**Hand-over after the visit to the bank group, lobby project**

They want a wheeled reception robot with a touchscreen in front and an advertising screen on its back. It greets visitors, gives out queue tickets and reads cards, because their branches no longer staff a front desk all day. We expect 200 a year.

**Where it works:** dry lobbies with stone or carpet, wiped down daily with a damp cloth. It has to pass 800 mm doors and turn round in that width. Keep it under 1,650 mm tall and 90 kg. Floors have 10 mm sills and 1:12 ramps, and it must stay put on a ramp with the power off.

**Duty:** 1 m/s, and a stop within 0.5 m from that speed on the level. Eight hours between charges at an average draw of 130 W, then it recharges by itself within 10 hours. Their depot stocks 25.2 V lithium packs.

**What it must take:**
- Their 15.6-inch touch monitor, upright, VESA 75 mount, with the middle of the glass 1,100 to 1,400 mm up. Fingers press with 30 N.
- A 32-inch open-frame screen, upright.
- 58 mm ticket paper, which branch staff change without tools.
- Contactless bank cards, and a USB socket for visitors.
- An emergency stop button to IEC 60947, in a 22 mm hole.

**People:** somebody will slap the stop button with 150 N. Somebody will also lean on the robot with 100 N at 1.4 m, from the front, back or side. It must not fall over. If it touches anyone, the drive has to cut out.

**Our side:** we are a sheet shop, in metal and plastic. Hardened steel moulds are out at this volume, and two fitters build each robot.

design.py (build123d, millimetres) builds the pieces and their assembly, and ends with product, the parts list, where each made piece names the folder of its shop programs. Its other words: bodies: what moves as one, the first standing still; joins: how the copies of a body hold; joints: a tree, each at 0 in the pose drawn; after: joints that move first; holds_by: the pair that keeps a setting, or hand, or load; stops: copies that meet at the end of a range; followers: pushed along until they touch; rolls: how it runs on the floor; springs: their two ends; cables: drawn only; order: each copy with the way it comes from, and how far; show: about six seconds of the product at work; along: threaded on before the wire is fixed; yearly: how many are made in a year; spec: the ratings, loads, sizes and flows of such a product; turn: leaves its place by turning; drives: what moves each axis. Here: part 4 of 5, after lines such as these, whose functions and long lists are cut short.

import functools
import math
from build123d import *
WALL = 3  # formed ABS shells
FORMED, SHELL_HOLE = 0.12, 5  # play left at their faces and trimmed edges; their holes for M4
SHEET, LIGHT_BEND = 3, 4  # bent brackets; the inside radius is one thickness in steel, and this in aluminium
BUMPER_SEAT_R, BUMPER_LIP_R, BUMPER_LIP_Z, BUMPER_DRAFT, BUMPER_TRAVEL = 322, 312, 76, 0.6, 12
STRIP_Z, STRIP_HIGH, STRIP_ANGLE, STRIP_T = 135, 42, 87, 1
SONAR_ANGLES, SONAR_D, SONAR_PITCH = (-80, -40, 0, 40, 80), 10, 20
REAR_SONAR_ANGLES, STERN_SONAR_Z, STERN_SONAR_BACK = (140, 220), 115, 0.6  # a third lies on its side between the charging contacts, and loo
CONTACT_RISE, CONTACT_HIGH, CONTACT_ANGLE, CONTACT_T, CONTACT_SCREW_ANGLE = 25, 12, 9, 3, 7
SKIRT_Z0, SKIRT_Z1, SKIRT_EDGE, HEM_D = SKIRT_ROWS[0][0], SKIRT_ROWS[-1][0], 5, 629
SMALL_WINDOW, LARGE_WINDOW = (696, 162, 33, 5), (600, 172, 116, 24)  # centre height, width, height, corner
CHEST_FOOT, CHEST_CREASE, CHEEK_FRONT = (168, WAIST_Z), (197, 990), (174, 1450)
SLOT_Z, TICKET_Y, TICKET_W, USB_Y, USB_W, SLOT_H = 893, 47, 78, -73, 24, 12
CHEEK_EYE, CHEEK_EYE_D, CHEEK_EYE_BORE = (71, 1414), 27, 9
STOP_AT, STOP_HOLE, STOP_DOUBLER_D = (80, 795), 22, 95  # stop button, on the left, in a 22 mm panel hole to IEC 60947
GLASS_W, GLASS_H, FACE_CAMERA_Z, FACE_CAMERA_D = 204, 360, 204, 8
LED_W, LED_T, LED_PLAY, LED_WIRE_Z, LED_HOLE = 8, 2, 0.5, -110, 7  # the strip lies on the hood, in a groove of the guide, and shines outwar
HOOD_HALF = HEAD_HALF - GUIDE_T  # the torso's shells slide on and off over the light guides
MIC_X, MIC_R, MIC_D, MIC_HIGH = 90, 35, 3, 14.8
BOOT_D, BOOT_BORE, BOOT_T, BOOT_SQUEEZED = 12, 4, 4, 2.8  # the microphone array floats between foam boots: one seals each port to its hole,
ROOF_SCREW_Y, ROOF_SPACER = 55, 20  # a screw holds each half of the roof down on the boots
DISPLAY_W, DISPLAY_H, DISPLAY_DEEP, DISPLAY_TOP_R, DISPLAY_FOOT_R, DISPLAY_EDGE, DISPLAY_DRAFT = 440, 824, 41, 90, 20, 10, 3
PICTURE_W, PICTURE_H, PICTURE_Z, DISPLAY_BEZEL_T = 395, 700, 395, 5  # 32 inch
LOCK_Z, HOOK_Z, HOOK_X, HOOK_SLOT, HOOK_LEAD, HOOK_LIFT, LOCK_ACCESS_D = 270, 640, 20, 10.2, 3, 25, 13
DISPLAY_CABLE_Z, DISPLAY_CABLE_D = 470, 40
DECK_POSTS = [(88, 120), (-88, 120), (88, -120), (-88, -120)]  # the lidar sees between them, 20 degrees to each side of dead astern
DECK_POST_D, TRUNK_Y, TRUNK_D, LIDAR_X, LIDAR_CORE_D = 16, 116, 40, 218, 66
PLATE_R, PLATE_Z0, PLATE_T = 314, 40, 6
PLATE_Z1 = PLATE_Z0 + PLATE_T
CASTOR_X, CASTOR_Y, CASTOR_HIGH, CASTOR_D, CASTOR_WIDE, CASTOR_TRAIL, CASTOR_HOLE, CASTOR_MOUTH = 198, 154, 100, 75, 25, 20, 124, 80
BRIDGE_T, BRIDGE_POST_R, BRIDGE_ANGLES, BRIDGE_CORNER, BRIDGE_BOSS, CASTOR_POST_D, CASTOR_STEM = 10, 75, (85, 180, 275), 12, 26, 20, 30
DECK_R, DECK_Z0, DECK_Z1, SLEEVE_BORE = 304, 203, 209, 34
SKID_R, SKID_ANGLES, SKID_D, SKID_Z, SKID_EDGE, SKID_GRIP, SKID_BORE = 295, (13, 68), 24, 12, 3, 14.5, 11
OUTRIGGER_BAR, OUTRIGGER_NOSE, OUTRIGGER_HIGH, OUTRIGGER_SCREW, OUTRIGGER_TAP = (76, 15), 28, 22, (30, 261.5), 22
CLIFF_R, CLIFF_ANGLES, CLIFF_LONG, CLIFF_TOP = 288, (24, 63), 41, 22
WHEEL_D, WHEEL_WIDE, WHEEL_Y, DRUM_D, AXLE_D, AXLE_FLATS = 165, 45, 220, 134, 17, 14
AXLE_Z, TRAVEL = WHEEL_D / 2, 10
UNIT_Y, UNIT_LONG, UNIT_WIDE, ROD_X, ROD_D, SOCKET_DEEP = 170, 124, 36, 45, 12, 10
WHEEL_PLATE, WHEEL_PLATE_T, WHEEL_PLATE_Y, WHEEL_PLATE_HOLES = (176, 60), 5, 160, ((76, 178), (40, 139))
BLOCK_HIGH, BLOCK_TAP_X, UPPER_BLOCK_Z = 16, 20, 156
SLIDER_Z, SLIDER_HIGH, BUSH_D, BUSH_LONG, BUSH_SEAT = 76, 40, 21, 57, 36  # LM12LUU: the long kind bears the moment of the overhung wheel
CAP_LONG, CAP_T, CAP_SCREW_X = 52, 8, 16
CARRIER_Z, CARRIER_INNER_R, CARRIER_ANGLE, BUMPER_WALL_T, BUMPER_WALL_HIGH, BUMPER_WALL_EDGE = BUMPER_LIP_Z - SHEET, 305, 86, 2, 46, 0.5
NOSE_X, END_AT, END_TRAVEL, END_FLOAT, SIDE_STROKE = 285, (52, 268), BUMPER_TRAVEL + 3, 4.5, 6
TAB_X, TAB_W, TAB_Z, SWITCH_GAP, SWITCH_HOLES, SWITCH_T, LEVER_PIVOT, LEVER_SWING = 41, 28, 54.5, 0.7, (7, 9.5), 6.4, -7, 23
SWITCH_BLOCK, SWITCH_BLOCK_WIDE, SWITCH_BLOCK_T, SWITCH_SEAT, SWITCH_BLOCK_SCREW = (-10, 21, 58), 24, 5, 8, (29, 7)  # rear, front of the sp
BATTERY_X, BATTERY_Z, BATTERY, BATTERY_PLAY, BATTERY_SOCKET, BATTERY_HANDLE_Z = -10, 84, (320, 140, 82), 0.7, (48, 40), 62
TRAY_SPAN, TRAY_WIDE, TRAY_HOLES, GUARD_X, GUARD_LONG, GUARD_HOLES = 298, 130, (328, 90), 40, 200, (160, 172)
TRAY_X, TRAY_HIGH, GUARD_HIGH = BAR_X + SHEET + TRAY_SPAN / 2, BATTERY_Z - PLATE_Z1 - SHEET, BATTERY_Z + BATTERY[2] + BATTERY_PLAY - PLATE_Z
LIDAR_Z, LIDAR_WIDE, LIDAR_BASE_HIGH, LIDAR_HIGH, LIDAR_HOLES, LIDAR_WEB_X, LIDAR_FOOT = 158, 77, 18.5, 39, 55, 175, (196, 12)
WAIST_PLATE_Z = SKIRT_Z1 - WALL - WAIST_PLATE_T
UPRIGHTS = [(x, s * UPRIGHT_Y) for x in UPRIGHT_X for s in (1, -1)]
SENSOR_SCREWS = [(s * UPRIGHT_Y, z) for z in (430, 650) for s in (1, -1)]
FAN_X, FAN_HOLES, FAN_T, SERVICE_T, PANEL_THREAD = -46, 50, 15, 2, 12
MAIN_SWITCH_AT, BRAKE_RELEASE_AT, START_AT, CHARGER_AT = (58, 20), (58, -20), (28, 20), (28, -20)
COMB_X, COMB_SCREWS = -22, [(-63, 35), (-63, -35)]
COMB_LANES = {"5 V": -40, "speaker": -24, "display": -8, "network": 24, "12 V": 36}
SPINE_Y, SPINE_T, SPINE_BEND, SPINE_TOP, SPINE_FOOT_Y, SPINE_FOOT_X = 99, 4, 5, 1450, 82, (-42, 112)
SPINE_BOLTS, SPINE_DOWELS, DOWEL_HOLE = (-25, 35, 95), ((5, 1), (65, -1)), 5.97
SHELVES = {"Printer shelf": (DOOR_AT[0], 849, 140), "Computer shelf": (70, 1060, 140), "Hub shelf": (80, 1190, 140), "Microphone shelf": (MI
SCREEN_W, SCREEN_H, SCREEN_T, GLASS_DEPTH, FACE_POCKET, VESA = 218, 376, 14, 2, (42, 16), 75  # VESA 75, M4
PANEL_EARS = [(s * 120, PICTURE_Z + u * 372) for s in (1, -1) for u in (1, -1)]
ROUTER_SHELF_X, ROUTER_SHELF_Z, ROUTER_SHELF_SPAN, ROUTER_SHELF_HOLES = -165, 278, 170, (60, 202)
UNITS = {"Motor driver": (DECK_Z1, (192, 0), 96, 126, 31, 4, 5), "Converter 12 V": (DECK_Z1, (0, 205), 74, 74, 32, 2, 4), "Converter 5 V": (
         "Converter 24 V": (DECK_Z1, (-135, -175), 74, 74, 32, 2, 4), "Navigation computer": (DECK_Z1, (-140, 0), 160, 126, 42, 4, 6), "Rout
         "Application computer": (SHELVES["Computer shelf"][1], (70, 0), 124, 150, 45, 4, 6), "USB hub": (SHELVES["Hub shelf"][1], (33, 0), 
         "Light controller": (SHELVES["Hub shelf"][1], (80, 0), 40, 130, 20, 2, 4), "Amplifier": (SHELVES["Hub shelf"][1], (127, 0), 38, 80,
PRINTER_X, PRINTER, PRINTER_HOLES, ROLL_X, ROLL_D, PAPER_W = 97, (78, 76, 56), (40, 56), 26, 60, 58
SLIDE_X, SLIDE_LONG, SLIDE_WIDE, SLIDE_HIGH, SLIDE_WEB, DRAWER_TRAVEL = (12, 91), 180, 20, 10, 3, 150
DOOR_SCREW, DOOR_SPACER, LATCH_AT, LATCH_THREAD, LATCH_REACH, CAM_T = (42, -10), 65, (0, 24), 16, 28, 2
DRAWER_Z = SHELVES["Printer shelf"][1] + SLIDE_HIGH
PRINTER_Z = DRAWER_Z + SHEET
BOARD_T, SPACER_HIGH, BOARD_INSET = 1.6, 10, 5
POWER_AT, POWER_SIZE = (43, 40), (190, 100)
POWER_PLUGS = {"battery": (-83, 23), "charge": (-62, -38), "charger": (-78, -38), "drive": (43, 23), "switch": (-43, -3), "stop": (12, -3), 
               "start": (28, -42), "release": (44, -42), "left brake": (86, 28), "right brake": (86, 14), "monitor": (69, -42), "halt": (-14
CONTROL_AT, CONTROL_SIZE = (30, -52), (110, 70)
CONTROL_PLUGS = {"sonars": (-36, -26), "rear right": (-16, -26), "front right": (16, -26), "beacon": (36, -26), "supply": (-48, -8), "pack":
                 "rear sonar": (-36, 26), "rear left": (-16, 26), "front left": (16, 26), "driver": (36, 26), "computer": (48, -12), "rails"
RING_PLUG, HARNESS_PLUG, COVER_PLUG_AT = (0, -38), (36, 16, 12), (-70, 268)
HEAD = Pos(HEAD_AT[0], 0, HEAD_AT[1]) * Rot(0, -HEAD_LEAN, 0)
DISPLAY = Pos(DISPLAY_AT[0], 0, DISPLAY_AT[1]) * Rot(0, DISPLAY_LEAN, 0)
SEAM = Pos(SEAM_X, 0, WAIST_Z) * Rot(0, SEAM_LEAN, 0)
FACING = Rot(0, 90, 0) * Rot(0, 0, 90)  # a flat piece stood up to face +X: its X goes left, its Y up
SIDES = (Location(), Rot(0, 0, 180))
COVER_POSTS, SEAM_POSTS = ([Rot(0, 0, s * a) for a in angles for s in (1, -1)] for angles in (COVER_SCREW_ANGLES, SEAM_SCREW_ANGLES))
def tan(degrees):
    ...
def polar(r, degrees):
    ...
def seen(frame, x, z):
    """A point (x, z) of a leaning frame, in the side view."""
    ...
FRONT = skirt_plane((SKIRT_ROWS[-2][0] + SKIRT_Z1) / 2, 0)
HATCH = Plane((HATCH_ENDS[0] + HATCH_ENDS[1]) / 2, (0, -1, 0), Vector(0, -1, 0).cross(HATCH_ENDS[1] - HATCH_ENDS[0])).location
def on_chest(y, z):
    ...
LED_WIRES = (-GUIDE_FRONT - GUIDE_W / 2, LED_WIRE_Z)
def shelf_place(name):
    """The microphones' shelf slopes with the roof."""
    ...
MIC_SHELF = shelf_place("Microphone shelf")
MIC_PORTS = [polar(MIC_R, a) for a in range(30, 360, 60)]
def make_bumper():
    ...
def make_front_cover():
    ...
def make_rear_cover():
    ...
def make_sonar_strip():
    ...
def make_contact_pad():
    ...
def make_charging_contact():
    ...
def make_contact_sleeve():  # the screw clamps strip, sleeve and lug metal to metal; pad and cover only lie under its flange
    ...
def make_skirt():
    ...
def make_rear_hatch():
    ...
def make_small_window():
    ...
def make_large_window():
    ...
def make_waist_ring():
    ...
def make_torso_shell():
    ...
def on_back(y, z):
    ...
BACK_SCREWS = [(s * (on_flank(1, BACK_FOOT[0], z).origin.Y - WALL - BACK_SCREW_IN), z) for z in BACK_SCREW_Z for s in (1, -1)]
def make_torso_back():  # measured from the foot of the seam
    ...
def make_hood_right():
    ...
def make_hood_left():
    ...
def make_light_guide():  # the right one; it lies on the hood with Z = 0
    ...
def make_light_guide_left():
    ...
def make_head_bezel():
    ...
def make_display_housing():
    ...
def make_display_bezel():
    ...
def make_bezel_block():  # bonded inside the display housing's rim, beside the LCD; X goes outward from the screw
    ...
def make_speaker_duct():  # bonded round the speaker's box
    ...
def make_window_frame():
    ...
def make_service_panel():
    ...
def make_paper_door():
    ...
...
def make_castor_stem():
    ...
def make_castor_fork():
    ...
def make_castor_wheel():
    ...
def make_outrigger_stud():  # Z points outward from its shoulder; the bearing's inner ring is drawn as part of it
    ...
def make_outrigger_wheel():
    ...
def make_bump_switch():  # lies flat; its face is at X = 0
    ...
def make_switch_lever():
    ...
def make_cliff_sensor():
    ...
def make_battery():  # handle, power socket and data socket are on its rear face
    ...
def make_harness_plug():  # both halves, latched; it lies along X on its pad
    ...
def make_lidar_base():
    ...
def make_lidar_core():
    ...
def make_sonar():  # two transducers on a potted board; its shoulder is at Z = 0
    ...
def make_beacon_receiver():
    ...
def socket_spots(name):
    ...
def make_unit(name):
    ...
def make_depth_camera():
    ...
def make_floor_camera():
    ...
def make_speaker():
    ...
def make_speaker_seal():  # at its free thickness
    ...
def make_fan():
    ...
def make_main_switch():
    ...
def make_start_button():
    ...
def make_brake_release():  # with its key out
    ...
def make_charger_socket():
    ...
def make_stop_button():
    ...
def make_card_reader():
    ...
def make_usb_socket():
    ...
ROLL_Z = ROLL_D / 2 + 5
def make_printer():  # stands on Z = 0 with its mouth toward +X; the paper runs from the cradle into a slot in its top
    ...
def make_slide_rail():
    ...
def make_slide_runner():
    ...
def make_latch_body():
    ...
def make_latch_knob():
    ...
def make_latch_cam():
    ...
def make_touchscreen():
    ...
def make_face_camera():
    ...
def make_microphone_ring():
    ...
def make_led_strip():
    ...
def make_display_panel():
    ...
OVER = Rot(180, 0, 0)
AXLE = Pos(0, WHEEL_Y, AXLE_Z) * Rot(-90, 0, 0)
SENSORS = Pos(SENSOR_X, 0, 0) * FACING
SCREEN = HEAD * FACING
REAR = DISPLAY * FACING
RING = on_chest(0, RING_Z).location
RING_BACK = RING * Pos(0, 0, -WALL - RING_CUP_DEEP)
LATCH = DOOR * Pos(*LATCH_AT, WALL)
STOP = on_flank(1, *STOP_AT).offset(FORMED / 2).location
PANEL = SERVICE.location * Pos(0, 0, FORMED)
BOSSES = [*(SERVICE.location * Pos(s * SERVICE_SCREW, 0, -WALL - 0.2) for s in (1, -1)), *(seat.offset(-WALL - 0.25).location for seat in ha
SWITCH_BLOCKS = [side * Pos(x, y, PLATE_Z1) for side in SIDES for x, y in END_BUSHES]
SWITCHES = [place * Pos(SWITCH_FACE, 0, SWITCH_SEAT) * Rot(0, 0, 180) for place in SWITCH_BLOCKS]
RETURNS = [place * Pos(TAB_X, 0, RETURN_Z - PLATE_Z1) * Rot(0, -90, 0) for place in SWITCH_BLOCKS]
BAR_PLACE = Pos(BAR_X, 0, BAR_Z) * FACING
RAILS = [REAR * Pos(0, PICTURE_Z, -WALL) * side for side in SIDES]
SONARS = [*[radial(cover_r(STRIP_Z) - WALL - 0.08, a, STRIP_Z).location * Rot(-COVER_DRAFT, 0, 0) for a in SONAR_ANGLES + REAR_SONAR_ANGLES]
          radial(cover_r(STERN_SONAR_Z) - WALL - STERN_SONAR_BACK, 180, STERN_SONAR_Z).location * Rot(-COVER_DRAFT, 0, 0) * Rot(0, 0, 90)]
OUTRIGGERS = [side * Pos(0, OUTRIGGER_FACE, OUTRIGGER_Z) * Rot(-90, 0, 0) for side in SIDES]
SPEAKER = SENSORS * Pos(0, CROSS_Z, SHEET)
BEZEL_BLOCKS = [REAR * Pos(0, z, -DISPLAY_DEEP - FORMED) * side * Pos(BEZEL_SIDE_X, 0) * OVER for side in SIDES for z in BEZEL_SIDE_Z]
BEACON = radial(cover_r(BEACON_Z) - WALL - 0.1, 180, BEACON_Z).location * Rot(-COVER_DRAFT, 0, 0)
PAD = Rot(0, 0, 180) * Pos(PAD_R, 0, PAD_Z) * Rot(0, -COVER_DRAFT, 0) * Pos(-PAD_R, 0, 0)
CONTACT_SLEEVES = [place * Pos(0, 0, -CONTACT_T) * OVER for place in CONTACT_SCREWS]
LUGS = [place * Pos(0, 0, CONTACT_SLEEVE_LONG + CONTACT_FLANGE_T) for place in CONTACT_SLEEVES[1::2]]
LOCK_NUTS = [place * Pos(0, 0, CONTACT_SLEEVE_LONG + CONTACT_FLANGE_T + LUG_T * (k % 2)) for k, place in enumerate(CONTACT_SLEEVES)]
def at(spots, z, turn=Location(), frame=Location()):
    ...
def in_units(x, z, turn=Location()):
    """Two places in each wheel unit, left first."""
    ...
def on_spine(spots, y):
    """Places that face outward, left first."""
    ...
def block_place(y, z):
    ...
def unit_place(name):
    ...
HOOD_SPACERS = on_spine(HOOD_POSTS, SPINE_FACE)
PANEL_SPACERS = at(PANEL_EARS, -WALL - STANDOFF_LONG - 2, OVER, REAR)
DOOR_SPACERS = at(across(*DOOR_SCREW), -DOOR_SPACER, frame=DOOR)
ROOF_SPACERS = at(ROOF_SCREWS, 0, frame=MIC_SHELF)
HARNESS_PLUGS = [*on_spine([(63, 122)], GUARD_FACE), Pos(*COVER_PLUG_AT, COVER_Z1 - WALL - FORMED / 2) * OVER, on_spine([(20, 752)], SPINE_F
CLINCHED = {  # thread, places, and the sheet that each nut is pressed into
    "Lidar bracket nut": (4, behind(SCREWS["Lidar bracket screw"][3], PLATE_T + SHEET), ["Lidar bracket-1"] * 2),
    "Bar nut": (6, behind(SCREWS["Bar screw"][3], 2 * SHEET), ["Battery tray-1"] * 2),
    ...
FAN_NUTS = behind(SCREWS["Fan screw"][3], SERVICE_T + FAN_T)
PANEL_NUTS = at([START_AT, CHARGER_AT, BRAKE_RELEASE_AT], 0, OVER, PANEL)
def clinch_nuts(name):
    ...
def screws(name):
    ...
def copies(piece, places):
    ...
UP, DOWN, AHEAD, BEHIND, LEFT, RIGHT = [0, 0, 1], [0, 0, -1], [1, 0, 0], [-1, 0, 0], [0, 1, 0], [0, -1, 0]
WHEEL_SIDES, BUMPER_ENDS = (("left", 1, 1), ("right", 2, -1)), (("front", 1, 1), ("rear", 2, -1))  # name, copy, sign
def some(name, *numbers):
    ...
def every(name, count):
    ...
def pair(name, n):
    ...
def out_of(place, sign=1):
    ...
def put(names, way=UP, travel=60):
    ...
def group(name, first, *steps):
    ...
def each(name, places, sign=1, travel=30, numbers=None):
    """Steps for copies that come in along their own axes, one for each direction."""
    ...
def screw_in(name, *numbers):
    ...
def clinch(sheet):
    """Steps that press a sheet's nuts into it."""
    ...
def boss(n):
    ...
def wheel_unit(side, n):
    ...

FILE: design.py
def bumper_unit(end, n, sign):
    outward, four = [sign, 0, 0], range(4 * n - 3, 4 * n + 1)
    return [put(pair("Switch block", n)), *screw_in("Switch block screw", *four), put(pair("Return spring", n), outward, 30), put(f"Guide collar-{n}"),
            group(f"{end} bumper", f"Bumper carrier-{n}", put(f"Bumper wall-{n}", outward), put(f"Bumper-{n}"), *screw_in("Spring spigot", 2 * n - 1, 2 * n)),
            {"put": [f"@{end} bumper"], "path": [[sign * 30, 0, 0], [0, 0, 170]]},
            put(some("Guide bush", *range(3 * n - 2, 3 * n + 1)), UP, 40), *screw_in("Bush screw", *range(3 * n - 2, 3 * n + 1)),
            *[{"put": [f"Bump switch-{k}", f"Switch lever-{k}"], "path": [[sign * 8, 0, 0], [0, 0, 40]]} for k in (2 * n - 1, 2 * n)], *screw_in("Switch screw", *four)]


def castor_unit(n):
    three = range(3 * n - 2, 3 * n + 1)
    return [group(f"castor {n}", f"Castor bridge-{n}", put(some("Castor post", *three), DOWN), *screw_in("Bridge screw", *three),
                  put([f"Castor stem-{n}", f"Castor fork-{n}", f"Castor wheel-{n}"], DOWN, 100), put(f"Castor nut-{n}", UP, 25)), put(f"@castor {n}", UP, 110)]


def outrigger_unit(side, n, sign):
    return [group(f"{side} outrigger", f"Outrigger block-{n}", put([f"Outrigger stud-{n}", f"Outrigger wheel-{n}"], [0, sign, 0], 25)), put(f"@{side} outrigger", DOWN)]


def screen_way(sign=1):
    return out_of(SCREEN, sign)


CHEST_IN, FRONT_IN = out_of(RING, -1), out_of(FRONT.location, -1)
ORDER = [
    {"put": ["Base plate-1"]}, put(every("Cover post", len(COVER_POSTS)) + every("Seam post", len(SEAM_POSTS))), *screw_in("Cover post screw"), put(every("Skid", len(SKIDS)), DOWN), *screw_in("Skid screw"),
    *[step for side, n, _ in WHEEL_SIDES for step in wheel_unit(side, n)], *[step for n in range(1, 5) for step in castor_unit(n)], *screw_in("Castor post screw"),
    *[step for side in WHEEL_SIDES for step in outrigger_unit(*side)], *screw_in("Outrigger screw"),
    *[step for end in BUMPER_ENDS for step in bumper_unit(*end)], put(every("Cliff sensor", len(CLIFFS)), UP, 60),
    put("Ballast bar-1"), *screw_in("Ballast screw"),
    group("tray", "Battery tray-1", *clinch("Battery tray-1")), put("@tray"), *screw_in("Tray screw"),
    put("Battery guard-1", UP, 150), *screw_in("Guard screw"), *each("Harness plug", HARNESS_PLUGS, 1, 15, (1, 2)),
    group("lidar", "Lidar bracket-1", *clinch("Lidar bracket-1"), put(["Lidar base-1", "Lidar core-1"]), *screw_in("Lidar screw")), put("@lidar", UP, 150), *screw_in("Lidar bracket screw"),
    put(every("Deck post", len(DECK_POSTS)), UP, 170), *screw_in("Deck post screw"),
    group("deck", "Deck-1", put(every("Upright dowel", len(UPRIGHT_KEYS)), UP, 15), put(every("Upright", 4)), *screw_in("Upright screw", 1, 2, 3, 4)), put("@deck"), *screw_in("Deck screw"), put(every("Trunk sleeve", 2)),
    put([f"{name}-1" for name in units_on(DECK_Z1)]), *screw_in("Deck unit screw"),
    group("router", "Router shelf-1", *clinch("Router shelf-1"), put("Router-1"), *screw_in("Router screw")), put("@router", UP, 80), *screw_in("Router shelf screw"),
    put(every("Board spacer", len(SPACERS))), put(["Power board-1", "Control board-1"]), *screw_in("Board screw"),
    group("sensors", "Sensor plate-1", put(["Depth camera-1", "Speaker-1"], AHEAD), put("Floor camera-1", out_of(SENSORS * CAMERA_TAB.location)),
          *screw_in("Depth camera screw"), *screw_in("Floor camera screw"), *screw_in("Speaker screw"), put("Speaker duct-1", AHEAD, 30), put("Speaker seal-1", AHEAD, 40)),
    put(some("Slot nut", 1, 3), UP, 300), put(some("Slot nut", 2, 4), UP, 80), put("@sensors", AHEAD), *screw_in("Sensor plate screw"),
    group("waist plate", "Waist plate-1", put(every("Waist dowel", 2)), put("Cable comb-1"), *screw_in("Comb screw")), put("@waist plate"), *screw_in("Upright screw", 5, 6, 7, 8),
    group("skirt", "Skirt-1", put("Window frame-1", FRONT_IN, 40), put(["Small window-1", "Large window-1"], out_of(FRONT.location), 20),
          *[step for n in range(1, len(BOSSES) + 1) for step in boss(n)]),
    put("@skirt", UP, 560), put("Waist ring-1"), *screw_in("Waist ring screw"),
    *[step for side, n, _ in WHEEL_SIDES for step in (group(f"spine {side}", f"Spine {side}-1", *clinch(f"Spine {side}-1"), *screw_in("Display pin", n)), put(f"@spine {side}"))], *screw_in("Waist bolt"),
    put("Harness plug-4", LEFT, 15),
    group("drawer", "Printer tray-1", *clinch("Printer tray-1"), put("Printer-1"), *screw_in("Printer screw"), put("Paper roll-1")),
    group("printer", "Printer shelf-1", *clinch("Printer shelf-1"), *[put([f"Slide rail-{n}", f"Slide runner-{n}"]) for n in (1, 2)], *screw_in("Slide screw"), put("@drawer"), *screw_in("Drawer screw")),
    group("computer", "Computer shelf-1", *clinch("Computer shelf-1"), put("Application computer-1"), *screw_in("Torso unit screw", 1, 2, 3, 4)),
    group("hub", "Hub shelf-1", *clinch("Hub shelf-1"), put(["USB hub-1", "Light controller-1", "Amplifier-1"]), *screw_in("Torso unit screw", *range(5, 11))),
    group("microphones", "Microphone shelf-1", *clinch("Microphone shelf-1"), *each("Roof spacer", ROOF_SPACERS),
          put(every("Microphone boot", 6)), put("Microphone ring-1"), put(some("Microphone boot", *range(7, 13)))),
    *[put(f"@{name}", AHEAD, 260) for name in ("printer", "computer", "hub", "microphones")], *screw_in("Shelf screw"),
    group("screen", "Screen bracket-1", *clinch("Screen bracket-1"), put("Touchscreen-1", screen_way()), *screw_in("Screen screw")), put("@screen", screen_way(), 80), *screw_in("Screen bracket screw"),
    *each("Hood spacer", HOOD_SPACERS),
    group("left hood", "Hood left-1", put("LED strip-1", LEFT), put("Light guide left-1", LEFT)), {"put": ["@left hood"], "path": [[0, 0, 2], [0, 130, 0]]},
    group("right hood", "Hood right-1", put("LED strip-2", RIGHT), put("Light guide-1", RIGHT)), {"put": ["@right hood"], "path": [[0, 0, 2], [0, -130, 0]]}, *screw_in("Hood screw"), *screw_in("Roof screw"),
    group("bezel", "Head bezel-1", put("Face camera-1", screen_way(-1), 20)), put("@bezel", screen_way(), 30),
    group("lit ring", "Lit ring-1", put("Ring disc-1", out_of(RING), 10), put("Card reader-1", CHEST_IN, 20), put("Ring board-1", CHEST_IN, 20), *screw_in("Ring board screw")),
    *[group(f"block {n}", f"Shell block-{n}", put(f"Block insert-{n}", out_of(on_back(0, 0).location), 12)) for n in range(1, 5)],
    group("torso", "Torso shell-1", put("@lit ring", CHEST_IN, 30), put(["Ticket bezel-1", "USB socket-1"], CHEST_IN, 30), put("Ticket chute-1", CHEST_IN, 20), put("Chest eye-1", AHEAD, 10),
          *each("Stop doubler", [STOP], -1, 10), *each("Stop button", [STOP], 1, 50), *each("Stop button nut", [STOP], -1, 45),
          *[put(f"@block {n}", RIGHT if n % 2 else LEFT, 30) for n in range(1, 5)]),
    put("@torso", AHEAD, 420), group("back", "Torso back-1", put(every("Back tongue", 2), AHEAD)), put("@back", BEHIND, 200), *screw_in("Back screw"),
    put("Cheek eye-1", LEFT, 30), put("Cheek eye-2", RIGHT, 30), *screw_in("Cheek screw"),
    *[group(f"display frame {n}", f"Display frame-{n}", put(pair("Panel standoff", n), out_of(REAR), 25)) for n in (1, 2)],
    *[group(f"display {name}", f"Display {name}-1", *clinch(f"Display {name}-1")) for name in ("hook", "bracket")],
    group("display", "Display housing-1", *each("Bezel block", BEZEL_BLOCKS), *[put(f"@display frame {n}", out_of(REAR, -1)) for n in (1, 2)],
          put("@display hook", out_of(REAR)), put("@display bracket", out_of(REAR)), *screw_in("Display bolt"),
          put("Display panel-1", out_of(REAR, -1)), *each("Panel spacer", PANEL_SPACERS), put("Display bezel-1", out_of(REAR, -1), 20), *screw_in("Bezel screw"), *screw_in("Bezel side screw")),
    {"put": ["@display"], "path": [out_of(DISPLAY, HOOK_LIFT), out_of(REAR, -60)]}, *screw_in("Display lock screw"),
    put("Battery-1", BEHIND, 500), group("bar", "Battery bar-1", put("Battery pad-1", AHEAD, 20)), {"put": ["@bar"], "path": [[-20, 0, 0], [0, 0, 28], [-170, 0, 0]]}, *screw_in("Bar screw"),
    group("front cover", "Front cover-1", put("Sonar strip-1", AHEAD, 330), *each("Sonar", SONARS, -1, 20, range(1, 6))),
    group("rear cover", "Rear cover-1", put("Contact pad-1", BEHIND), *each("Contact sleeve", CONTACT_SLEEVES), put(every("Charging contact", 2), BEHIND), *screw_in("Contact screw"),
          *each("Ring lug", LUGS), *each("Contact lock nut", LOCK_NUTS), *each("Beacon receiver", [BEACON], -1), *each("Sonar", SONARS, -1, 20, range(6, 9)), put("Harness plug-3", DOWN, 15)),
    put("@front cover", AHEAD, 330), put("@rear cover", BEHIND, 330), *screw_in("Cover screw"), put("Rear hatch-1", out_of(HATCH)), *screw_in("Hatch screw"),
    group("door", "Paper door-1", put(["Latch body-1", "Latch knob-1"], out_of(DOOR), 20), put("Latch nut-1", out_of(DOOR, -1), 20), put("Latch cam-1", out_of(DOOR, -1), 20), *screw_in("Latch screw")),
    *each("Door spacer", DOOR_SPACERS, 1, 80), {"put": ["@door"], "path": [out_of(DOOR * Rot(90, 0, 0), 10), out_of(DOOR, 30)]}, *screw_in("Door screw"),
    group("service panel", "Service panel-1", put("Fan-1", out_of(PANEL, -1), 30), *screw_in("Fan screw"), *each("Fan nut", FAN_NUTS),
          put(["Main switch-1", "Brake release-1", "Start button-1", "Charger socket-1"], out_of(PANEL), 30), *each("Panel nut", PANEL_NUTS)),
    put("@service panel", out_of(PANEL), 40), *screw_in("Service screw"),
]
GLUED = {
    "Bumper carrier-1": ["Bumper-1"], "Bumper carrier-2": ["Bumper-2"], "Battery bar-1": ["Battery pad-1"], "Deck-1": every("Trunk sleeve", 2),
    "Battery guard-1": every("Harness plug", 2), "Spine left-1": ["Harness plug-4"], "Ticket bezel-1": ["Ticket chute-1"],
    "Wheel carrier-1": pair("Ball bushing", 1), "Wheel carrier-2": pair("Ball bushing", 2),
    "Front cover-1": ["Sonar strip-1", *every("Sonar", 5)], "Rear cover-1": ["Contact pad-1", "Beacon receiver-1", *some("Sonar", 6, 7, 8), "Harness plug-3"],
    "Speaker-1": ["Speaker duct-1"], "Speaker duct-1": ["Speaker seal-1"], "Microphone shelf-1": every("Microphone boot", 6), "Microphone ring-1": every("Microphone boot", 12),
    "Display housing-1": every("Bezel block", len(BEZEL_BLOCKS)),
    "Skirt-1": ["Window frame-1", *every("Screw boss", len(BOSSES))], "Window frame-1": ["Small window-1", "Large window-1"],
    "Torso shell-1": [*every("Shell block", 4), "Lit ring-1", "Ticket bezel-1", "USB socket-1", "Chest eye-1", "Stop doubler-1"], "Torso back-1": every("Back tongue", 2),
    "Lit ring-1": ["Ring disc-1", "Card reader-1"], "Touchscreen-1": ["Head bezel-1"], "Head bezel-1": ["Face camera-1"],
    "Hood left-1": ["LED strip-1", "Light guide left-1"], "Hood right-1": ["LED strip-2", "Light guide-1"],
}
PRESSED = [*zip(every("Droop ring", 4), every("Guide rod", 4)), *zip(every("Boss insert", len(BOSSES)), every("Screw boss", len(BOSSES))), *zip(every("Block insert", 4), every("Shell block", 4)),
           *[(name, "Waist plate-1") for name in every("Waist dowel", 2)], *[(name, "Deck-1") for name in every("Upright dowel", len(UPRIGHT_KEYS))],
           *[(f"Wheel dowel-{k + 1}", f"Wheel plate-{k // 4 + 1}") for k in range(8)], *[(name, f"Display frame-{n}") for n in (1, 2) for name in pair("Panel standoff", n)],
           *[two for name, (_, _, holders) in CLINCHED.items() for two in zip(every(name, len(holders)), holders)]]


# ---------------------------------------------------------------- harness

def point(place, *offset):
    return [round(c, 2) + 0.0 for c in (place * Pos(*offset, *[0] * (3 - len(offset)))).position]


def cable(d, colour, *corners, start="frame"):
    """A sheathed cable with all its cores, or one wire: straight runs between corners, which are bent at four diameters."""
    corners = [Vector(*c) for c in corners]
    ways = [(b - a).normalized() for a, b in zip(corners, corners[1:])]
    through = [(corners[0], ways[0])]
    for p, u, v in zip(corners[1:], ways, ways[1:]):
        back = 4 * d * tan(u.get_angle(v) / 2)
        through += [(p - u * back, u), (p + v * back, v)] if back > 0.5 else []
    through.append((corners[-1], ways[-1]))
    return {"d": d, "finish": f"{colour} plastic", "through": [[start if k == 0 else "frame", [round(c, 2) for c in p], [round(c, 3) for c in way]] for k, (p, way) in enumerate(through)]}


def wires(d, colours, apart, *corners):
    """Single wires side by side; apart: the step from one to the next."""
    return [cable(d, colour, *[Vector(*c) + Vector(apart) * (k - (len(colours) - 1) / 2) for c in corners]) for k, colour in enumerate(colours)]


def lead(place, out, *offset):
    """The first two corners of a cable that leaves a face along its Z."""
    return [point(place * Pos(*offset, *[0] * (3 - len(offset))), 0, 0, z) for z in (0, out)]


def rise(start, z):
    return [start, (*start[:2], z)]


def drop(end, z):
    return rise(end, z)[::-1]


def hop(start, end, z):
    return [*rise(start, z), *drop(end, z)]


def socket(name, n):
    return point(unit_place(name), *socket_spots(name)[n - 1], UNITS[name][4] + 4)


def plug(name, ahead=0, left=0):
    middle, (x, y) = (POWER_AT, POWER_PLUGS[name]) if name in POWER_PLUGS else (CONTROL_AT, CONTROL_PLUGS[name])
    return middle[0] + x + ahead, middle[1] + y + left, DECK_Z1 + SPACER_HIGH + BOARD_T


def trunk(side, x, y, low, end, high):
    """Up through the left (1) or right (-1) sleeve, at x and y from its middle, and over to a plug on the deck."""
    return hop((x, side * (TRUNK_Y + y), low), end, high)


def joint_end(n, way, up=0, left=0):
    """The first two corners of a cable that leaves a harness plug forward (1) or rearward (-1)."""
    x, y, z = point(HARNESS_PLUGS[n - 1], way * HARNESS_PLUG[0] / 2, 0, HARNESS_PLUG[2] / 2)
    return [(x, y + left, z + up), (x + way * 32, y + left, z + up)]


def battery_lead(side):
    """From the battery's left (1) or right (-1) socket round to the side of its guard."""
    x, y, z = BATTERY_X - BATTERY[0] / 2 - 4, side * BATTERY_SOCKET[0], BATTERY_Z + BATTERY_SOCKET[1]
    return [(x, y, z), (x - 30, y, z), (x - 30, side * (LANE_Y - 4), z)]


def printer_loop(x, low):
    """A loop beside the printer, which unrolls as the drawer comes out."""
    return [(x, TICKET_Y - PRINTER[1] / 2, low), (x, -85, low), (x, -85, LOOP_Z), (x, 60, LOOP_Z)]


def lane(x, y, low, high):
    return rise((x, y, low), high)


LANE_Y, REAR_LANE, FRONT_LANE, LOOP_Z = 94, COMB_X + 7, 162, 950
PLUS_MINUS = ("red", "black")
MOTOR_Y, SONAR_LANE_R, COVER_LANE_R = TRUNK_Y + 8, 312, 303
# Service loops, each long enough for its cover to come right off before it is unplugged
COVER_LOOP, COVER_LOOP_Z = [(-125, 262), (-235, 150), (-190, 98), (-60, 98)], 145  # the plug is also in reach at the seam, once the rear cover is 120 out
STOP_LOOP, STOP_LOOP_Y = [(135, 752), (135, 832), (-45, 832), (-45, 792), (62, 792)], 116
DISPLAY_LOOP_X, DISPLAY_LOOP_Y, DISPLAY_LOOP_Z = -62, 72, 985
CORNERS = [(f"{end} {side}", a, b) for end, _, a in BUMPER_ENDS for side, _, b in WHEEL_SIDES]
CLIFF_LEADS = [(*polar(CLIFF_R, a), x, y, z) for a, x, y, z in zip(CLIFF_ANGLES, (10, 13), (-8, -3), (133, 138))]  # sensor, place in the sleeve, height
DISPLAY_SOCKET = REAR * Pos(0, DISPLAY_CABLE_Z, 6 - WALL - STANDOFF_LONG)
LED_END = seen(HEAD, *LED_WIRES)


def through_comb(name, high):
    return lane(COMB_X, COMB_LANES[name], WAIST_PLATE_Z - 40, high)


def up_the_front(y, low, end, high):
    return [*lane(FRONT_LANE, y, low, high), *drop(end, high)]


def along_cover(angles, z, up, left):
    """Clipped along the inside of the rear cover, and on to its plug."""
    return [*[(*polar(COVER_LANE_R, a), z) for a in angles], *joint_end(3, -1, up, left)[::-1]]


def cover_loop(up, left, x, y, end, high):
    """From the rear cover's plug round its service loop, and up through the left sleeve."""
    (start, out), z = joint_end(3, 1, up, left), COVER_LOOP_Z + up
    return [start, *rise(out, z), *[(a, b + left, z) for a, b in COVER_LOOP], *trunk(1, x, y, z, end, high)]


def display_loop(side):
    return [*[(DISPLAY_LOOP_X, side * y, DISPLAY_LOOP_Z) for y in (DISPLAY_LOOP_Y, 8)], *lead(DISPLAY_SOCKET, 45, side * 8)[::-1]]


CABLES = [
    # battery, charging contacts, motors and brakes
    *wires(5, PLUS_MINUS, (0, -5, 5), *battery_lead(1), *trunk(1, 0, -3, BATTERY_Z + BATTERY_SOCKET[1], plug("battery"), 275)),
    cable(3, "grey", *battery_lead(-1), *trunk(-1, 0, -3, BATTERY_Z + BATTERY_SOCKET[1], plug("pack"), 270)),
    *[cable(3, colour, *lead(lug * Pos(-LUG_LONG, 0, 2.4) * Rot(0, -90, 0), 14), *along_cover((160, 145, 130), STRIP_Z + 2 * up, up, 4)) for colour, lug, up in zip(PLUS_MINUS, LUGS, (3, -3))],
    *[cable(3, colour, *cover_loop(up, 4, x, y, plug("charge", 0, up), 262)) for colour, up, x, y in zip(PLUS_MINUS, (3, -3), (-13, -9), (3, 8))],
    *[cable(6.5, "black", (0, s * (WHEEL_Y + AXLE_END + 2), AXLE_Z), (0, s * MOTOR_Y, AXLE_Z), (115, s * LANE_Y, AXLE_Z - 14), *joint_end(n, 1)[::-1], start=f"{side} carrier") for side, n, s in WHEEL_SIDES],
    *[cable(6.5, "black", *joint_end(n, -1, -2), *trunk(s, 0, 8, 146, socket("Motor driver", 5 if s > 0 else 1), 280)) for _, n, s in WHEEL_SIDES],
    *[cable(3, "orange", *joint_end(n, -1, 5), *trunk(s, 6, 13, 150, plug(f"{side} brake"), 286)) for side, n, s in WHEEL_SIDES],
    *wires(5, PLUS_MINUS, (0, -6, 0), *hop(plug("drive"), socket("Motor driver", 3), 272)),
    # sensors of the base
    *[cable(2.5, "grey", *rise((a * (END_AT[0] + SWITCH_FACE + 8), b * END_AT[1], PLATE_Z1 + SWITCH_SEAT + SWITCH_T), 128), (a * 115, b * LANE_Y, 128), *trunk(b, a * 5.5, -12, 128, plug(name, 4), 250)) for name, a, b in CORNERS],
    *[cable(3, "black", *rise((a * x, b * y, PLATE_Z1 + CLIFF_TOP), z), (a * 125, b * (LANE_Y + 4), z), *trunk(b, a * u, v, z, plug(name, -4 * k), z + 122)) for name, a, b in CORNERS for k, (x, y, u, v, z) in enumerate(CLIFF_LEADS)],
    *[cable(3, "grey", point(a, 7, 0, -4.5), *[(*polar(SONAR_LANE_R, start + turn), STRIP_Z) for turn in (10, 20, 30)], point(b, -7, 0, -4.5)) for a, b, start in zip(SONARS, SONARS[1:5], SONAR_ANGLES)],
    cable(3, "grey", *lead(SONARS[0] * OVER, 28, 0, -8, 9), (120, -200, 150), (105, -LANE_Y - 7, 150), *trunk(-1, 13, 3, 150, plug("sonars"), 265)),
    *[cable(3, "grey", point(SONARS[k], 7 * s, 0, -4.5), *[(*polar(SONAR_LANE_R, 180 - s * a), z) for a, z in ((32, STRIP_Z), (20, 124), (10, STERN_SONAR_Z))], point(SONARS[7], 0, 18 * s, -4.5)) for k, s in ((5, 1), (6, -1))],
    cable(3, "grey", point(SONARS[5], -7, 0, -4.5), *along_cover((130,), STRIP_Z - 2, -3, -4)),
    cable(3, "grey", *cover_loop(-3, -4, 13, 3, plug("rear sonar"), 265)),
    cable(3, "grey", *lead(BEACON * OVER, 14, 0, 0, 10), *along_cover((160, 145, 130), STRIP_Z + 2, 3, -4)),
    cable(3, "grey", *cover_loop(3, -4, 9, 8, plug("beacon"), 268)),
    cable(4, "black", (LIDAR_X, -LIDAR_WIDE / 2, LIDAR_Z + 7), (LIDAR_X, -LANE_Y - 8, LIDAR_Z + 7), (70, -LANE_Y - 8, 158), *trunk(-1, 9, 8.5, 158, socket("Navigation computer", 1), 290)),
    # on the deck
    cable(5, "red", *hop(plug("12 V"), socket("Converter 12 V", 1), 292)),
    cable(4, "red", *hop(plug("5 V"), socket("Converter 5 V", 3), 292)),
    cable(5, "red", *rise(plug("24 V"), 310), (-85, -60, 310), *drop(socket("Converter 24 V", 4), 310)),
    cable(3, "red", *hop(socket("Converter 5 V", 2), plug("supply"), 300)),
    *[cable(4, "red", *rise(socket("Converter 12 V", n), z), (-90, 170, z), *drop(socket(*to), z)) for n, to, z in ((2, ("Navigation computer", 6), 285), (3, ("Router", 3), 328))],
    cable(3, "grey", *hop(plug("driver"), socket("Motor driver", 2), 268)),
    cable(5, "grey", *hop(plug("monitor"), plug("rails"), 258)),
    cable(3, "orange", *hop(plug("halt", 2.5), socket("Motor driver", 4), 300)),
    cable(3, "grey", *hop(plug("computer"), socket("Navigation computer", 2), 276)),
    cable(5, "blue", *hop(socket("Navigation computer", 3), socket("Router", 1), 335)),
    # in the column
    cable(4, "black", *lead(SENSORS * Pos(-20, SMALL_WINDOW[0], SHEET) * OVER, 150), *drop(socket("Navigation computer", 4), 400)),
    cable(4, "black", *lead(SENSORS * CAMERA_TAB.location * Pos(45, 0, 8) * Rot(0, 90, 0), 30), (60, 75, 560), *drop(socket("Navigation computer", 5), 380)),
    *wires(1.5, PLUS_MINUS, (0, 2, 0), *lead(PANEL * Pos(FAN_X, -30, -8) * Rot(90, 0, 0), 30), (-110, -20, 440), *drop(socket("Converter 24 V", 3), 320)),

    *[wire for spot, name, colour, deep in ((MAIN_SWITCH_AT, "switch", "brown", 17.1), (BRAKE_RELEASE_AT, "release", "orange", 16), (START_AT, "start", "green", 16), (CHARGER_AT, "charger", "black", 16))
      for wire in wires(1.8, ("red", colour), (0, -4, 0), *lead(PANEL * Pos(*spot, SERVICE_T - deep) * OVER, 30), *drop(plug(name), 345))],
    cable(1.5, "white", *lead(PANEL * Pos(*CHARGER_AT, SERVICE_T - 16) * OVER, 30, 0, 3), *drop(plug("inhibit"), 345)),
    # through the waist
    cable(4, "yellow", *lead(STOP * Pos(0, -10.3, -32) * Rot(90, 0, 0), 32), *[(x, STOP_LOOP_Y, z) for x, z in STOP_LOOP], *joint_end(4, 1)[::-1]),
    *wires(1.8, ("yellow", "brown"), (0, 0, 2), *joint_end(4, -1, 2), (-25, SPINE_FACE + 6, 792), (-25, 70, 792), (30, 40, 792), *drop(plug("stop"), 600)),
    *wires(1.8, ("orange", "white"), (0, 0, 2), *joint_end(4, -1, -2), (-20, SPINE_FACE + 6, 786), (-20, 70, 786), *lane(80, 20, 786, 380), *drop(plug("halt", -2.5), 300)),
    cable(4, "red", *rise(socket("Converter 24 V", 2), 285), (-95, -60, 380), *through_comb("display", 1100), (DISPLAY_LOOP_X, -DISPLAY_LOOP_Y, 1100), *display_loop(-1)),
    cable(4, "red", *printer_loop(PRINTER_X - 20, SLOT_Z - 14), *lane(REAR_LANE, -20, LOOP_Z, 815), *lane(5, -20, 770, 690), (-88, -66, 380), *drop(socket("Converter 24 V", 1), 280), start="drawer"),
    cable(5, "red", *rise(socket("Converter 12 V", 4), 285), (25, 150, 360), *through_comb("12 V", 1140), *drop(socket("Application computer", 6), 1140)),
    cable(4, "red", *rise(socket("Converter 5 V", 1), 285), (25, -150, 360), *through_comb("5 V", 1240), *drop(socket("USB hub", 1), 1240)),
    cable(5, "blue", *rise(socket("Router", 2), 360), *through_comb("network", 1150), *drop(socket("Application computer", 5), 1150)),
    *wires(1.8, PLUS_MINUS, (0, 2, 0), *lead(SPEAKER * OVER, 100), *through_comb("speaker", 1290), *drop(socket("Amplifier", 1), 1290)),
    # torso and head
    cable(6, "black", *rise(socket("Application computer", 4), 1168), (-38, DISPLAY_LOOP_Y, 1168), *display_loop(1)),
    cable(5, "black", *rise(socket("Application computer", 3), 1145), (185, -12, 1145), *lead(SCREEN * OVER, 70, 0, 0, SCREEN_BACK + 5)[::-1]),
    cable(4, "black", *rise(socket("Application computer", 2), 1140), *up_the_front(-36, 1140, socket("USB hub", 2), 1250)),
    cable(4, "grey", *rise(socket("Application computer", 1), 1140), *up_the_front(-60, 1140, socket("Amplifier", 2), 1240)),
    cable(4, "black", *lead(on_chest(USB_Y, SLOT_Z).location * OVER, 30, 0, 0, 26), (130, USB_Y, 960), *up_the_front(USB_Y, 1020, socket("USB hub", 3), 1258)),
    cable(4, "black", *printer_loop(PRINTER_X + 20, SLOT_Z - 14), *up_the_front(-22, 990, socket("USB hub", 4), 1266), start="drawer"),
    cable(3.5, "black", *lead(RING_BACK * OVER, 40, 0, 0, 4), *lane(REAR_LANE, 8, 808, 1000), *lane(COMB_X, 46, 1080, 1250), *drop(socket("USB hub", 7), 1250)),
    cable(3, "black", (MIC_X, 0, SHELVES["Microphone shelf"][1]), (MIC_X, 0, 1380), *drop(socket("USB hub", 5), 1300)),
    cable(3, "black", *lead(SCREEN * Pos(0, FACE_CAMERA_Z, -GLASS_DEPTH - 7) * OVER, 35), *drop(socket("USB hub", 6), 1300)),
    cable(4, "black", *hop(socket("USB hub", 8), socket("Light controller", 3), 1240)),
    *wires(1.5, PLUS_MINUS, (0, 2, 0), *lead(RING_BACK * Pos(*RING_PLUG, -BOARD_T) * OVER, 30), *lane(REAR_LANE, -52, 772, 1275), *drop(socket("Light controller", 2), 1275)),
    *[wire for s, n in ((1, 4), (-1, 1)) for wire in wires(1.5, ("red", "green", "black"), (2, 0, 0), (LED_END[0], s * HOOD_HALF, LED_END[1]), (LED_END[0], s * 85, LED_END[1]), *up_the_front(s * 85, 1170, socket("Light controller", n), 1235))],
]


if __name__ == "__main__":
    assembly = Compound(children=[
        Pos(0, 0, PLATE_Z1) * make_base_plate(),  # Base plate-1
        *copies(make_bumper(), SIDES),  # Bumper
        *copies(make_bumper_carrier(), [side * Pos(0, 0, CARRIER_Z) for side in SIDES]),  # Bumper carrier
        *copies(make_bumper_wall(), [side * Pos(0, 0, BUMPER_LIP_Z - BUMPER_WALL_HIGH / 2) for side in SIDES]),  # Bumper wall
        *copies(make_guide_bush(), at(both_ends(GUIDE_BUSHES), PLATE_Z1)),  # Guide bush
        *copies(make_guide_collar(), at(across(NOSE_X), PLATE_Z1)),  # Guide collar
        *copies(make_switch_block(), SWITCH_BLOCKS),  # Switch block
        *copies(make_return_spring(), RETURNS),  # Return spring
        *copies(make_bump_switch(), SWITCHES),  # Bump switch
        *copies(make_switch_lever(), SWITCHES),  # Switch lever
        *copies(make_cliff_sensor(), at(CLIFFS, PLATE_Z1)),  # Cliff sensor
        *copies(make_skid(), at(SKIDS, SKID_Z)),  # Skid
        *copies(make_castor_bridge(), BRIDGES),  # Castor bridge
        *copies(make_castor_post(), at(CASTOR_POSTS, PLATE_Z1)),  # Castor post
        *copies(make_castor_stem(), at(CASTORS, CASTOR_HIGH)),  # Castor stem
        *copies(make_castor_fork(), at(CASTORS, CASTOR_HIGH)),  # Castor fork
        *copies(make_castor_wheel(), at([(x - CASTOR_TRAIL, y) for x, y in CASTORS], CASTOR_D / 2, Rot(90, 0, 0))),  # Castor wheel
        *copies(make_nut(12, 18, 10.8, 3.6), at(CASTORS, CASTOR_HIGH + BRIDGE_T)),  # Castor nut
        *copies(make_outrigger_block(), [side * Pos(0, OUTRIGGER_SCREW[1], PLATE_Z0) for side in SIDES]),  # Outrigger block
        *copies(make_outrigger_stud(), OUTRIGGERS),  # Outrigger stud
        *copies(make_outrigger_wheel(), OUTRIGGERS),  # Outrigger wheel
        *copies(make_wheel_plate(), [side * Pos(0, 0, PLATE_Z0) for side in SIDES]),  # Wheel plate
        *copies(make_dowel(6), at(both_ends(WHEEL_DOWELS), PLATE_Z0 - WHEEL_PLATE_T)),  # Wheel dowel
        *copies(make_rod_block(), [side * Pos(0, UNIT_Y, 0) * place for place in (Pos(0, 0, PLATE_Z0), Pos(0, 0, UPPER_BLOCK_Z + BLOCK_HIGH) * OVER) for side in SIDES]),  # Rod block
        *copies(make_guide_rod(), in_units(ROD_X, PLATE_Z0 + BLOCK_HIGH - SOCKET_DEEP)),  # Guide rod
        *copies(make_droop_ring(), in_units(ROD_X, PLATE_Z0 + BLOCK_HIGH)),  # Droop ring
        *copies(make_wheel_carrier(), [side * Pos(0, UNIT_Y, SLIDER_Z) for side in SIDES]),  # Wheel carrier
        *copies(make_ball_bushing(), in_units(ROD_X, SLIDER_Z + SLIDER_HIGH - BUSH_SEAT)),  # Ball bushing
        *copies(make_wheel_spring(), in_units(ROD_X, SLIDER_Z + SLIDER_HIGH)),  # Wheel spring
        *copies(make_buffer(), in_units(BLOCK_TAP_X, UPPER_BLOCK_Z, OVER)),  # Buffer
        *copies(make_axle_cap(), [side * Pos(0, UNIT_Y, AXLE_Z - AXLE_FLATS / 2 - CAP_T) * OVER for side in SIDES]),  # Axle cap
        *copies(make_hub_stator(), [side * AXLE for side in SIDES]),  # Hub stator
        *copies(make_hub_brake(), [side * AXLE for side in SIDES]),  # Hub brake
        *copies(make_hub_rotor(), [side * AXLE for side in SIDES]),  # Hub rotor
        *copies(make_tyre(), [side * AXLE for side in SIDES]),  # Tyre
        *copies(tube(22.8, AXLE_D, 10), [side * AXLE * Pos(0, 0, z) for side in SIDES for z in BEARING_AT]),  # Hub bearing inner
        *copies(tube(35, 22.9, 10), [side * AXLE * Pos(0, 0, z) for side in SIDES for z in BEARING_AT]),  # Hub bearing outer
        Pos(BATTERY_X, 0, BATTERY_Z) * make_battery(),  # Battery-1
        Pos(TRAY_X, 0, PLATE_Z1) * make_battery_tray(),  # Battery tray-1
        BAR_PLACE * make_battery_bar(),  # Battery bar-1
        Pos(TRAY_X, 0, PLATE_Z1) * make_ballast_bar(),  # Ballast bar-1
        BAR_PLACE * make_battery_pad(),  # Battery pad-1
        Pos(GUARD_X, 0, PLATE_Z1) * make_battery_guard(),  # Battery guard-1
        *copies(make_harness_plug(), HARNESS_PLUGS),  # Harness plug
        Pos(LIDAR_X, 0, PLATE_Z1) * make_lidar_bracket(),  # Lidar bracket-1
        Pos(LIDAR_X, 0, LIDAR_Z) * make_lidar_base(),  # Lidar base-1
        Pos(LIDAR_X, 0, LIDAR_Z) * make_lidar_core(),  # Lidar core-1
        *copies(make_deck_post(), at(DECK_POSTS, PLATE_Z1)),  # Deck post
        *copies(make_cover_post(), COVER_POSTS),  # Cover post
        *copies(make_seam_post(), SEAM_POSTS),  # Seam post
        Location() * make_front_cover(),  # Front cover-1
        Location() * make_rear_cover(),  # Rear cover-1
        Pos(0, 0, STRIP_Z) * make_sonar_strip(),  # Sonar strip-1
        *copies(make_sonar(), SONARS),  # Sonar
        PAD * make_contact_pad(),  # Contact pad-1
        *copies(make_charging_contact(), [PAD * Pos(0, 0, s * CONTACT_RISE) for s in (1, -1)]),  # Charging contact
        *copies(make_contact_sleeve(), CONTACT_SLEEVES),  # Contact sleeve
        *copies(make_ring_lug(), LUGS),  # Ring lug
        *copies(make_nut(3, 5.5, 2.4, 1.6), LOCK_NUTS),  # Contact lock nut
        BEACON * make_beacon_receiver(),  # Beacon receiver-1
        Pos(0, 0, DECK_Z1) * make_deck(),  # Deck-1
        *copies(make_trunk_sleeve(), at([(0, TRUNK_Y), (0, -TRUNK_Y)], DECK_Z1)),  # Trunk sleeve
        *copies(make_upright(), at(UPRIGHTS, DECK_Z1)),  # Upright
        *copies(make_dowel(8), at(UPRIGHT_KEYS, DECK_Z0)),  # Upright dowel
        unit_place("Motor driver") * make_unit("Motor driver"),  # Motor driver-1
        unit_place("Converter 12 V") * make_unit("Converter 12 V"),  # Converter 12 V-1
        unit_place("Converter 5 V") * make_unit("Converter 5 V"),  # Converter 5 V-1
        unit_place("Converter 24 V") * make_unit("Converter 24 V"),  # Converter 24 V-1
        unit_place("Navigation computer") * make_unit("Navigation computer"),  # Navigation computer-1
        Pos(ROUTER_SHELF_X, 0, DECK_Z1) * make_router_shelf(),  # Router shelf-1
        unit_place("Router") * make_unit("Router"),  # Router-1
        *copies(make_spacer(3, 5.5, SPACER_HIGH, 5), at(SPACERS, DECK_Z1)),  # Board spacer
        Pos(*POWER_AT, DECK_Z1 + SPACER_HIGH) * make_power_board(),  # Power board-1
        Pos(*CONTROL_AT, DECK_Z1 + SPACER_HIGH) * make_control_board(),  # Control board-1
        SENSORS * make_sensor_plate(),  # Sensor plate-1
        *copies(make_slot_nut(), at(SENSOR_SCREWS, -2.2, frame=SENSORS)),  # Slot nut
        SENSORS * Pos(0, SMALL_WINDOW[0], SHEET) * make_depth_camera(),  # Depth camera-1
        SENSORS * CAMERA_TAB.location * make_floor_camera(),  # Floor camera-1
        SPEAKER * make_speaker(),  # Speaker-1
        SPEAKER * make_speaker_duct(),  # Speaker duct-1
        SPEAKER * make_speaker_seal(),  # Speaker seal-1
        Pos(0, 0, WAIST_PLATE_Z) * make_waist_plate(),  # Waist plate-1
        *copies(make_dowel(6), at([(x, s * SPINE_FOOT_Y) for x, s in SPINE_DOWELS], WAIST_PLATE_Z)),  # Waist dowel
        Pos(0, 0, SPINE_Z) * make_cable_comb(),  # Cable comb-1
        Location() * make_skirt(),  # Skirt-1
        HATCH * make_rear_hatch(),  # Rear hatch-1
        FRONT.location * Pos(0, 0, -WALL - 0.1) * make_window_frame(),  # Window frame-1
        FRONT.location * Pos(0, 0, -0.1) * make_small_window(),  # Small window-1
        FRONT.location * Pos(0, 0, -0.1) * make_large_window(),  # Large window-1
        *copies(make_screw_boss(), BOSSES),  # Screw boss
        *copies(make_insert(), BOSSES),  # Boss insert
        PANEL * make_service_panel(),  # Service panel-1
        PANEL * Pos(FAN_X, 0) * make_fan(),  # Fan-1
        *copies(make_nut(3, 5.5, 2.4, 1.6), FAN_NUTS),  # Fan nut
        PANEL * Pos(*MAIN_SWITCH_AT, SERVICE_T) * make_main_switch(),  # Main switch-1
        PANEL * Pos(*BRAKE_RELEASE_AT, SERVICE_T) * make_brake_release(),  # Brake release-1
        PANEL * Pos(*START_AT, SERVICE_T) * make_start_button(),  # Start button-1
        PANEL * Pos(*CHARGER_AT, SERVICE_T) * make_charger_socket(),  # Charger socket-1
        *copies(make_nut(PANEL_THREAD, 15, 2.5), PANEL_NUTS),  # Panel nut
        Pos(0, 0, SKIRT_Z1 + FORMED) * make_waist_ring(),  # Waist ring-1
        Location() * make_spine_left(),  # Spine left-1
        Location() * make_spine_right(),  # Spine right-1
        shelf_place("Printer shelf") * make_printer_shelf(),  # Printer shelf-1
        shelf_place("Computer shelf") * make_computer_shelf(),  # Computer shelf-1
        shelf_place("Hub shelf") * make_hub_shelf(),  # Hub shelf-1
        shelf_place("Microphone shelf") * make_microphone_shelf(),  # Microphone shelf-1
        *copies(make_slide_rail(), at([(x, 0) for x in SLIDE_X], DRAWER_Z - SLIDE_HIGH)),  # Slide rail
        *copies(make_slide_runner(), at([(x, 0) for x in SLIDE_X], DRAWER_Z - SLIDE_HIGH)),  # Slide runner
        Pos(0, 0, DRAWER_Z) * make_printer_tray(),  # Printer tray-1
        Pos(PRINTER_X, TICKET_Y, PRINTER_Z) * make_printer(),  # Printer-1
        Pos(ROLL_X, TICKET_Y - PAPER_W / 2, PRINTER_Z + ROLL_Z) * Rot(-90, 0, 0) * tube(ROLL_D, 12.1, PAPER_W),  # Paper roll-1
        unit_place("Application computer") * make_unit("Application computer"),  # Application computer-1
        unit_place("USB hub") * make_unit("USB hub"),  # USB hub-1
        unit_place("Light controller") * make_unit("Light controller"),  # Light controller-1
        unit_place("Amplifier") * make_unit("Amplifier"),  # Amplifier-1
        MIC_SHELF * Pos(0, 0, BOOT_SQUEEZED) * make_microphone_ring(),  # Microphone ring-1
        *copies(make_microphone_boot(), [place for z in (0, BOOT_SQUEEZED + MIC_HIGH) for place in at(MIC_PORTS, z, frame=MIC_SHELF)]),  # Microphone boot
        *copies(make_spacer(4, 7, ROOF_SPACER, 8), ROOF_SPACERS),  # Roof spacer
        SCREEN * Pos(0, 0, -SCREEN_BACK) * make_screen_bracket(),  # Screen bracket-1
        SCREEN * make_touchscreen(),  # Touchscreen-1
        *copies(make_spacer(4, 7, HOOD_SPACER, 6), HOOD_SPACERS),  # Hood spacer
        HEAD * make_hood_left(),  # Hood left-1
        HEAD * make_hood_right(),  # Hood right-1
        *copies(make_led_strip(), [HEAD * Plane.XZ.offset(y).location for y in (-HOOD_HALF - LED_T, HOOD_HALF)]),  # LED strip
        HEAD * Plane.XZ.offset(HOOD_HALF).location * make_light_guide(),  # Light guide-1
        HEAD * Plane.XZ.offset(-HOOD_HALF).location * make_light_guide_left(),  # Light guide left-1
        SCREEN * make_head_bezel(),  # Head bezel-1
        SCREEN * Pos(0, FACE_CAMERA_Z) * make_face_camera(),  # Face camera-1
        Location() * make_torso_shell(),  # Torso shell-1
        *copies(make_shell_block(), [block_place(y, z) for y, z in BACK_SCREWS]),  # Shell block
        *copies(make_insert(), [on_back(y, z).offset(-WALL - FORMED - SPINE_T).location for y, z in BACK_SCREWS]),  # Block insert
        RING * make_lit_ring(),  # Lit ring-1
        RING * make_ring_disc(),  # Ring disc-1
        RING_BACK * Pos(0, 0, -BOARD_T) * make_ring_board(),  # Ring board-1
        RING_BACK * Pos(0, 0, -4) * make_card_reader(),  # Card reader-1
        on_chest(TICKET_Y, SLOT_Z).location * make_ticket_bezel(),  # Ticket bezel-1
        Pos(TICKET_BACK.origin) * make_ticket_chute(),  # Ticket chute-1
        on_chest(USB_Y, SLOT_Z).location * make_usb_socket(),  # USB socket-1
        Pos(CHEST_CREASE[0] - 0.4, 0, 0) * FACING * make_chest_eye(),  # Chest eye-1
        *copies(make_cheek_eye(), on_spine([CHEEK_EYE], HOOD_HALF)),  # Cheek eye
        STOP * Pos(0, 0, -WALL - FORMED) * make_stop_doubler(),  # Stop doubler-1
        STOP * make_stop_button(),  # Stop button-1
        STOP * Pos(0, 0, -2 * WALL - FORMED - 5) * tube(29, STOP_HOLE, 5),  # Stop button nut-1
        DOOR * make_paper_door(),  # Paper door-1
        *copies(make_spacer(4, 7, DOOR_SPACER, 6), DOOR_SPACERS),  # Door spacer
        LATCH * make_latch_body(),  # Latch body-1
        LATCH * make_latch_knob(),  # Latch knob-1
        LATCH * Pos(0, 0, -WALL) * OVER * make_nut(LATCH_THREAD, 19, 2.5),  # Latch nut-1
        LATCH * make_latch_cam(),  # Latch cam-1
        SEAM * make_torso_back(),  # Torso back-1
        *copies(make_back_tongue(), [tongue_place(side) for side in (1, -1)]),  # Back tongue
        REAR * make_display_housing(),  # Display housing-1
        *copies(make_display_frame(), RAILS),  # Display frame
        REAR * Pos(0, HOOK_Z) * Rot(0, 180, 0) * make_display_hook(),  # Display hook-1
        REAR * Pos(0, LOCK_Z) * Rot(0, 180, 0) * make_display_bracket(),  # Display bracket-1
        *copies(make_bezel_block(), BEZEL_BLOCKS),  # Bezel block
        *copies(tube(STANDOFF_D, 4, STANDOFF_LONG), at(PANEL_EARS, -WALL, OVER, REAR)),  # Panel standoff
        REAR * Pos(0, 0, -WALL - STANDOFF_LONG) * make_display_panel(),  # Display panel-1
        *copies(make_spacer(4, 7, PANEL_SPACER, 8), PANEL_SPACERS),  # Panel spacer
        REAR * Pos(0, 0, -DISPLAY_DEEP - FORMED - DISPLAY_BEZEL_T) * make_display_bezel(),  # Display bezel-1
        *screws("Bush screw"),  # Bush screw
        *screws("Spring spigot"),  # Spring spigot
        *screws("Switch screw"),  # Switch screw
        *screws("Switch block screw"),  # Switch block screw
        *screws("Bridge screw"),  # Bridge screw
        *screws("Lower rod screw"),  # Lower rod screw
        *screws("Upper rod screw"),  # Upper rod screw
        *screws("Axle cap screw"),  # Axle cap screw
        *screws("Wheel unit screw"),  # Wheel unit screw
        *screws("Guard screw"),  # Guard screw
        *screws("Lidar screw"),  # Lidar screw
        *screws("Lidar bracket screw"),  # Lidar bracket screw
        *screws("Deck post screw"),  # Deck post screw
        *screws("Cover post screw"),  # Cover post screw
        *screws("Cover screw"),  # Cover screw
        *screws("Contact screw"),  # Contact screw
        *screws("Deck screw"),  # Deck screw
        *screws("Upright screw"),  # Upright screw
        *screws("Deck unit screw"),  # Deck unit screw
        *screws("Router shelf screw"),  # Router shelf screw
        *screws("Board screw"),  # Board screw
        *screws("Sensor plate screw"),  # Sensor plate screw
        *screws("Depth camera screw"),  # Depth camera screw
        *screws("Floor camera screw"),  # Floor camera screw
        *screws("Speaker screw"),  # Speaker screw
        *screws("Fan screw"),  # Fan screw
        *screws("Service screw"),  # Service screw
        *screws("Waist ring screw"),  # Waist ring screw
        *screws("Waist bolt"),  # Waist bolt
        *screws("Shelf screw"),  # Shelf screw
        *screws("Printer screw"),  # Printer screw
        *screws("Torso unit screw"),  # Torso unit screw
        *screws("Roof screw"),  # Roof screw
        *screws("Castor post screw"),  # Castor post screw
        *screws("Outrigger screw"),  # Outrigger screw
        *screws("Display pin"),  # Display pin
        *screws("Display lock screw"),  # Display lock screw
        *screws("Bezel side screw"),  # Bezel side screw
        *screws("Screen screw"),  # Screen screw
        *screws("Screen bracket screw"),  # Screen bracket screw
        *screws("Hood screw"),  # Hood screw
        *screws("Ring board screw"),  # Ring board screw
        *screws("Back screw"),  # Back screw
        *screws("Door screw"),  # Door screw
        *screws("Display bolt"),  # Display bolt
        *screws("Bezel screw"),  # Bezel screw
        *screws("Rod block screw"),  # Rod block screw
        *screws("Tray screw"),  # Tray screw
        *screws("Ballast screw"),  # Ballast screw
        *screws("Router screw"),  # Router screw
        *screws("Hatch screw"),  # Hatch screw
        *screws("Comb screw"),  # Comb screw
        *screws("Cheek screw"),  # Cheek screw
        *screws("Skid screw"),  # Skid screw
        *screws("Bar screw"),  # Bar screw
        *screws("Slide screw"),  # Slide screw
        *screws("Drawer screw"),  # Drawer screw
        *screws("Latch screw"),  # Latch screw
        *clinch_nuts("Lidar bracket nut"),  # Lidar bracket nut
        *clinch_nuts("Router nut"),  # Router nut
        *clinch_nuts("Shelf nut"),  # Shelf nut
        *clinch_nuts("Torso unit nut"),  # Torso unit nut
        *clinch_nuts("Screen bracket nut"),  # Screen bracket nut
        *clinch_nuts("Hood nut"),  # Hood nut
        *clinch_nuts("Display nut"),  # Display nut
        *clinch_nuts("Display pin nut"),  # Display pin nut
        *clinch_nuts("Display lock nut"),  # Display lock nut
        *clinch_nuts("Roof nut"),  # Roof nut
        *clinch_nuts("Bar nut"),  # Bar nut
        *clinch_nuts("Door nut"),  # Door nut
    ])

product = {
    "name": "Reception robot with two screens",
    "yearly": 200,
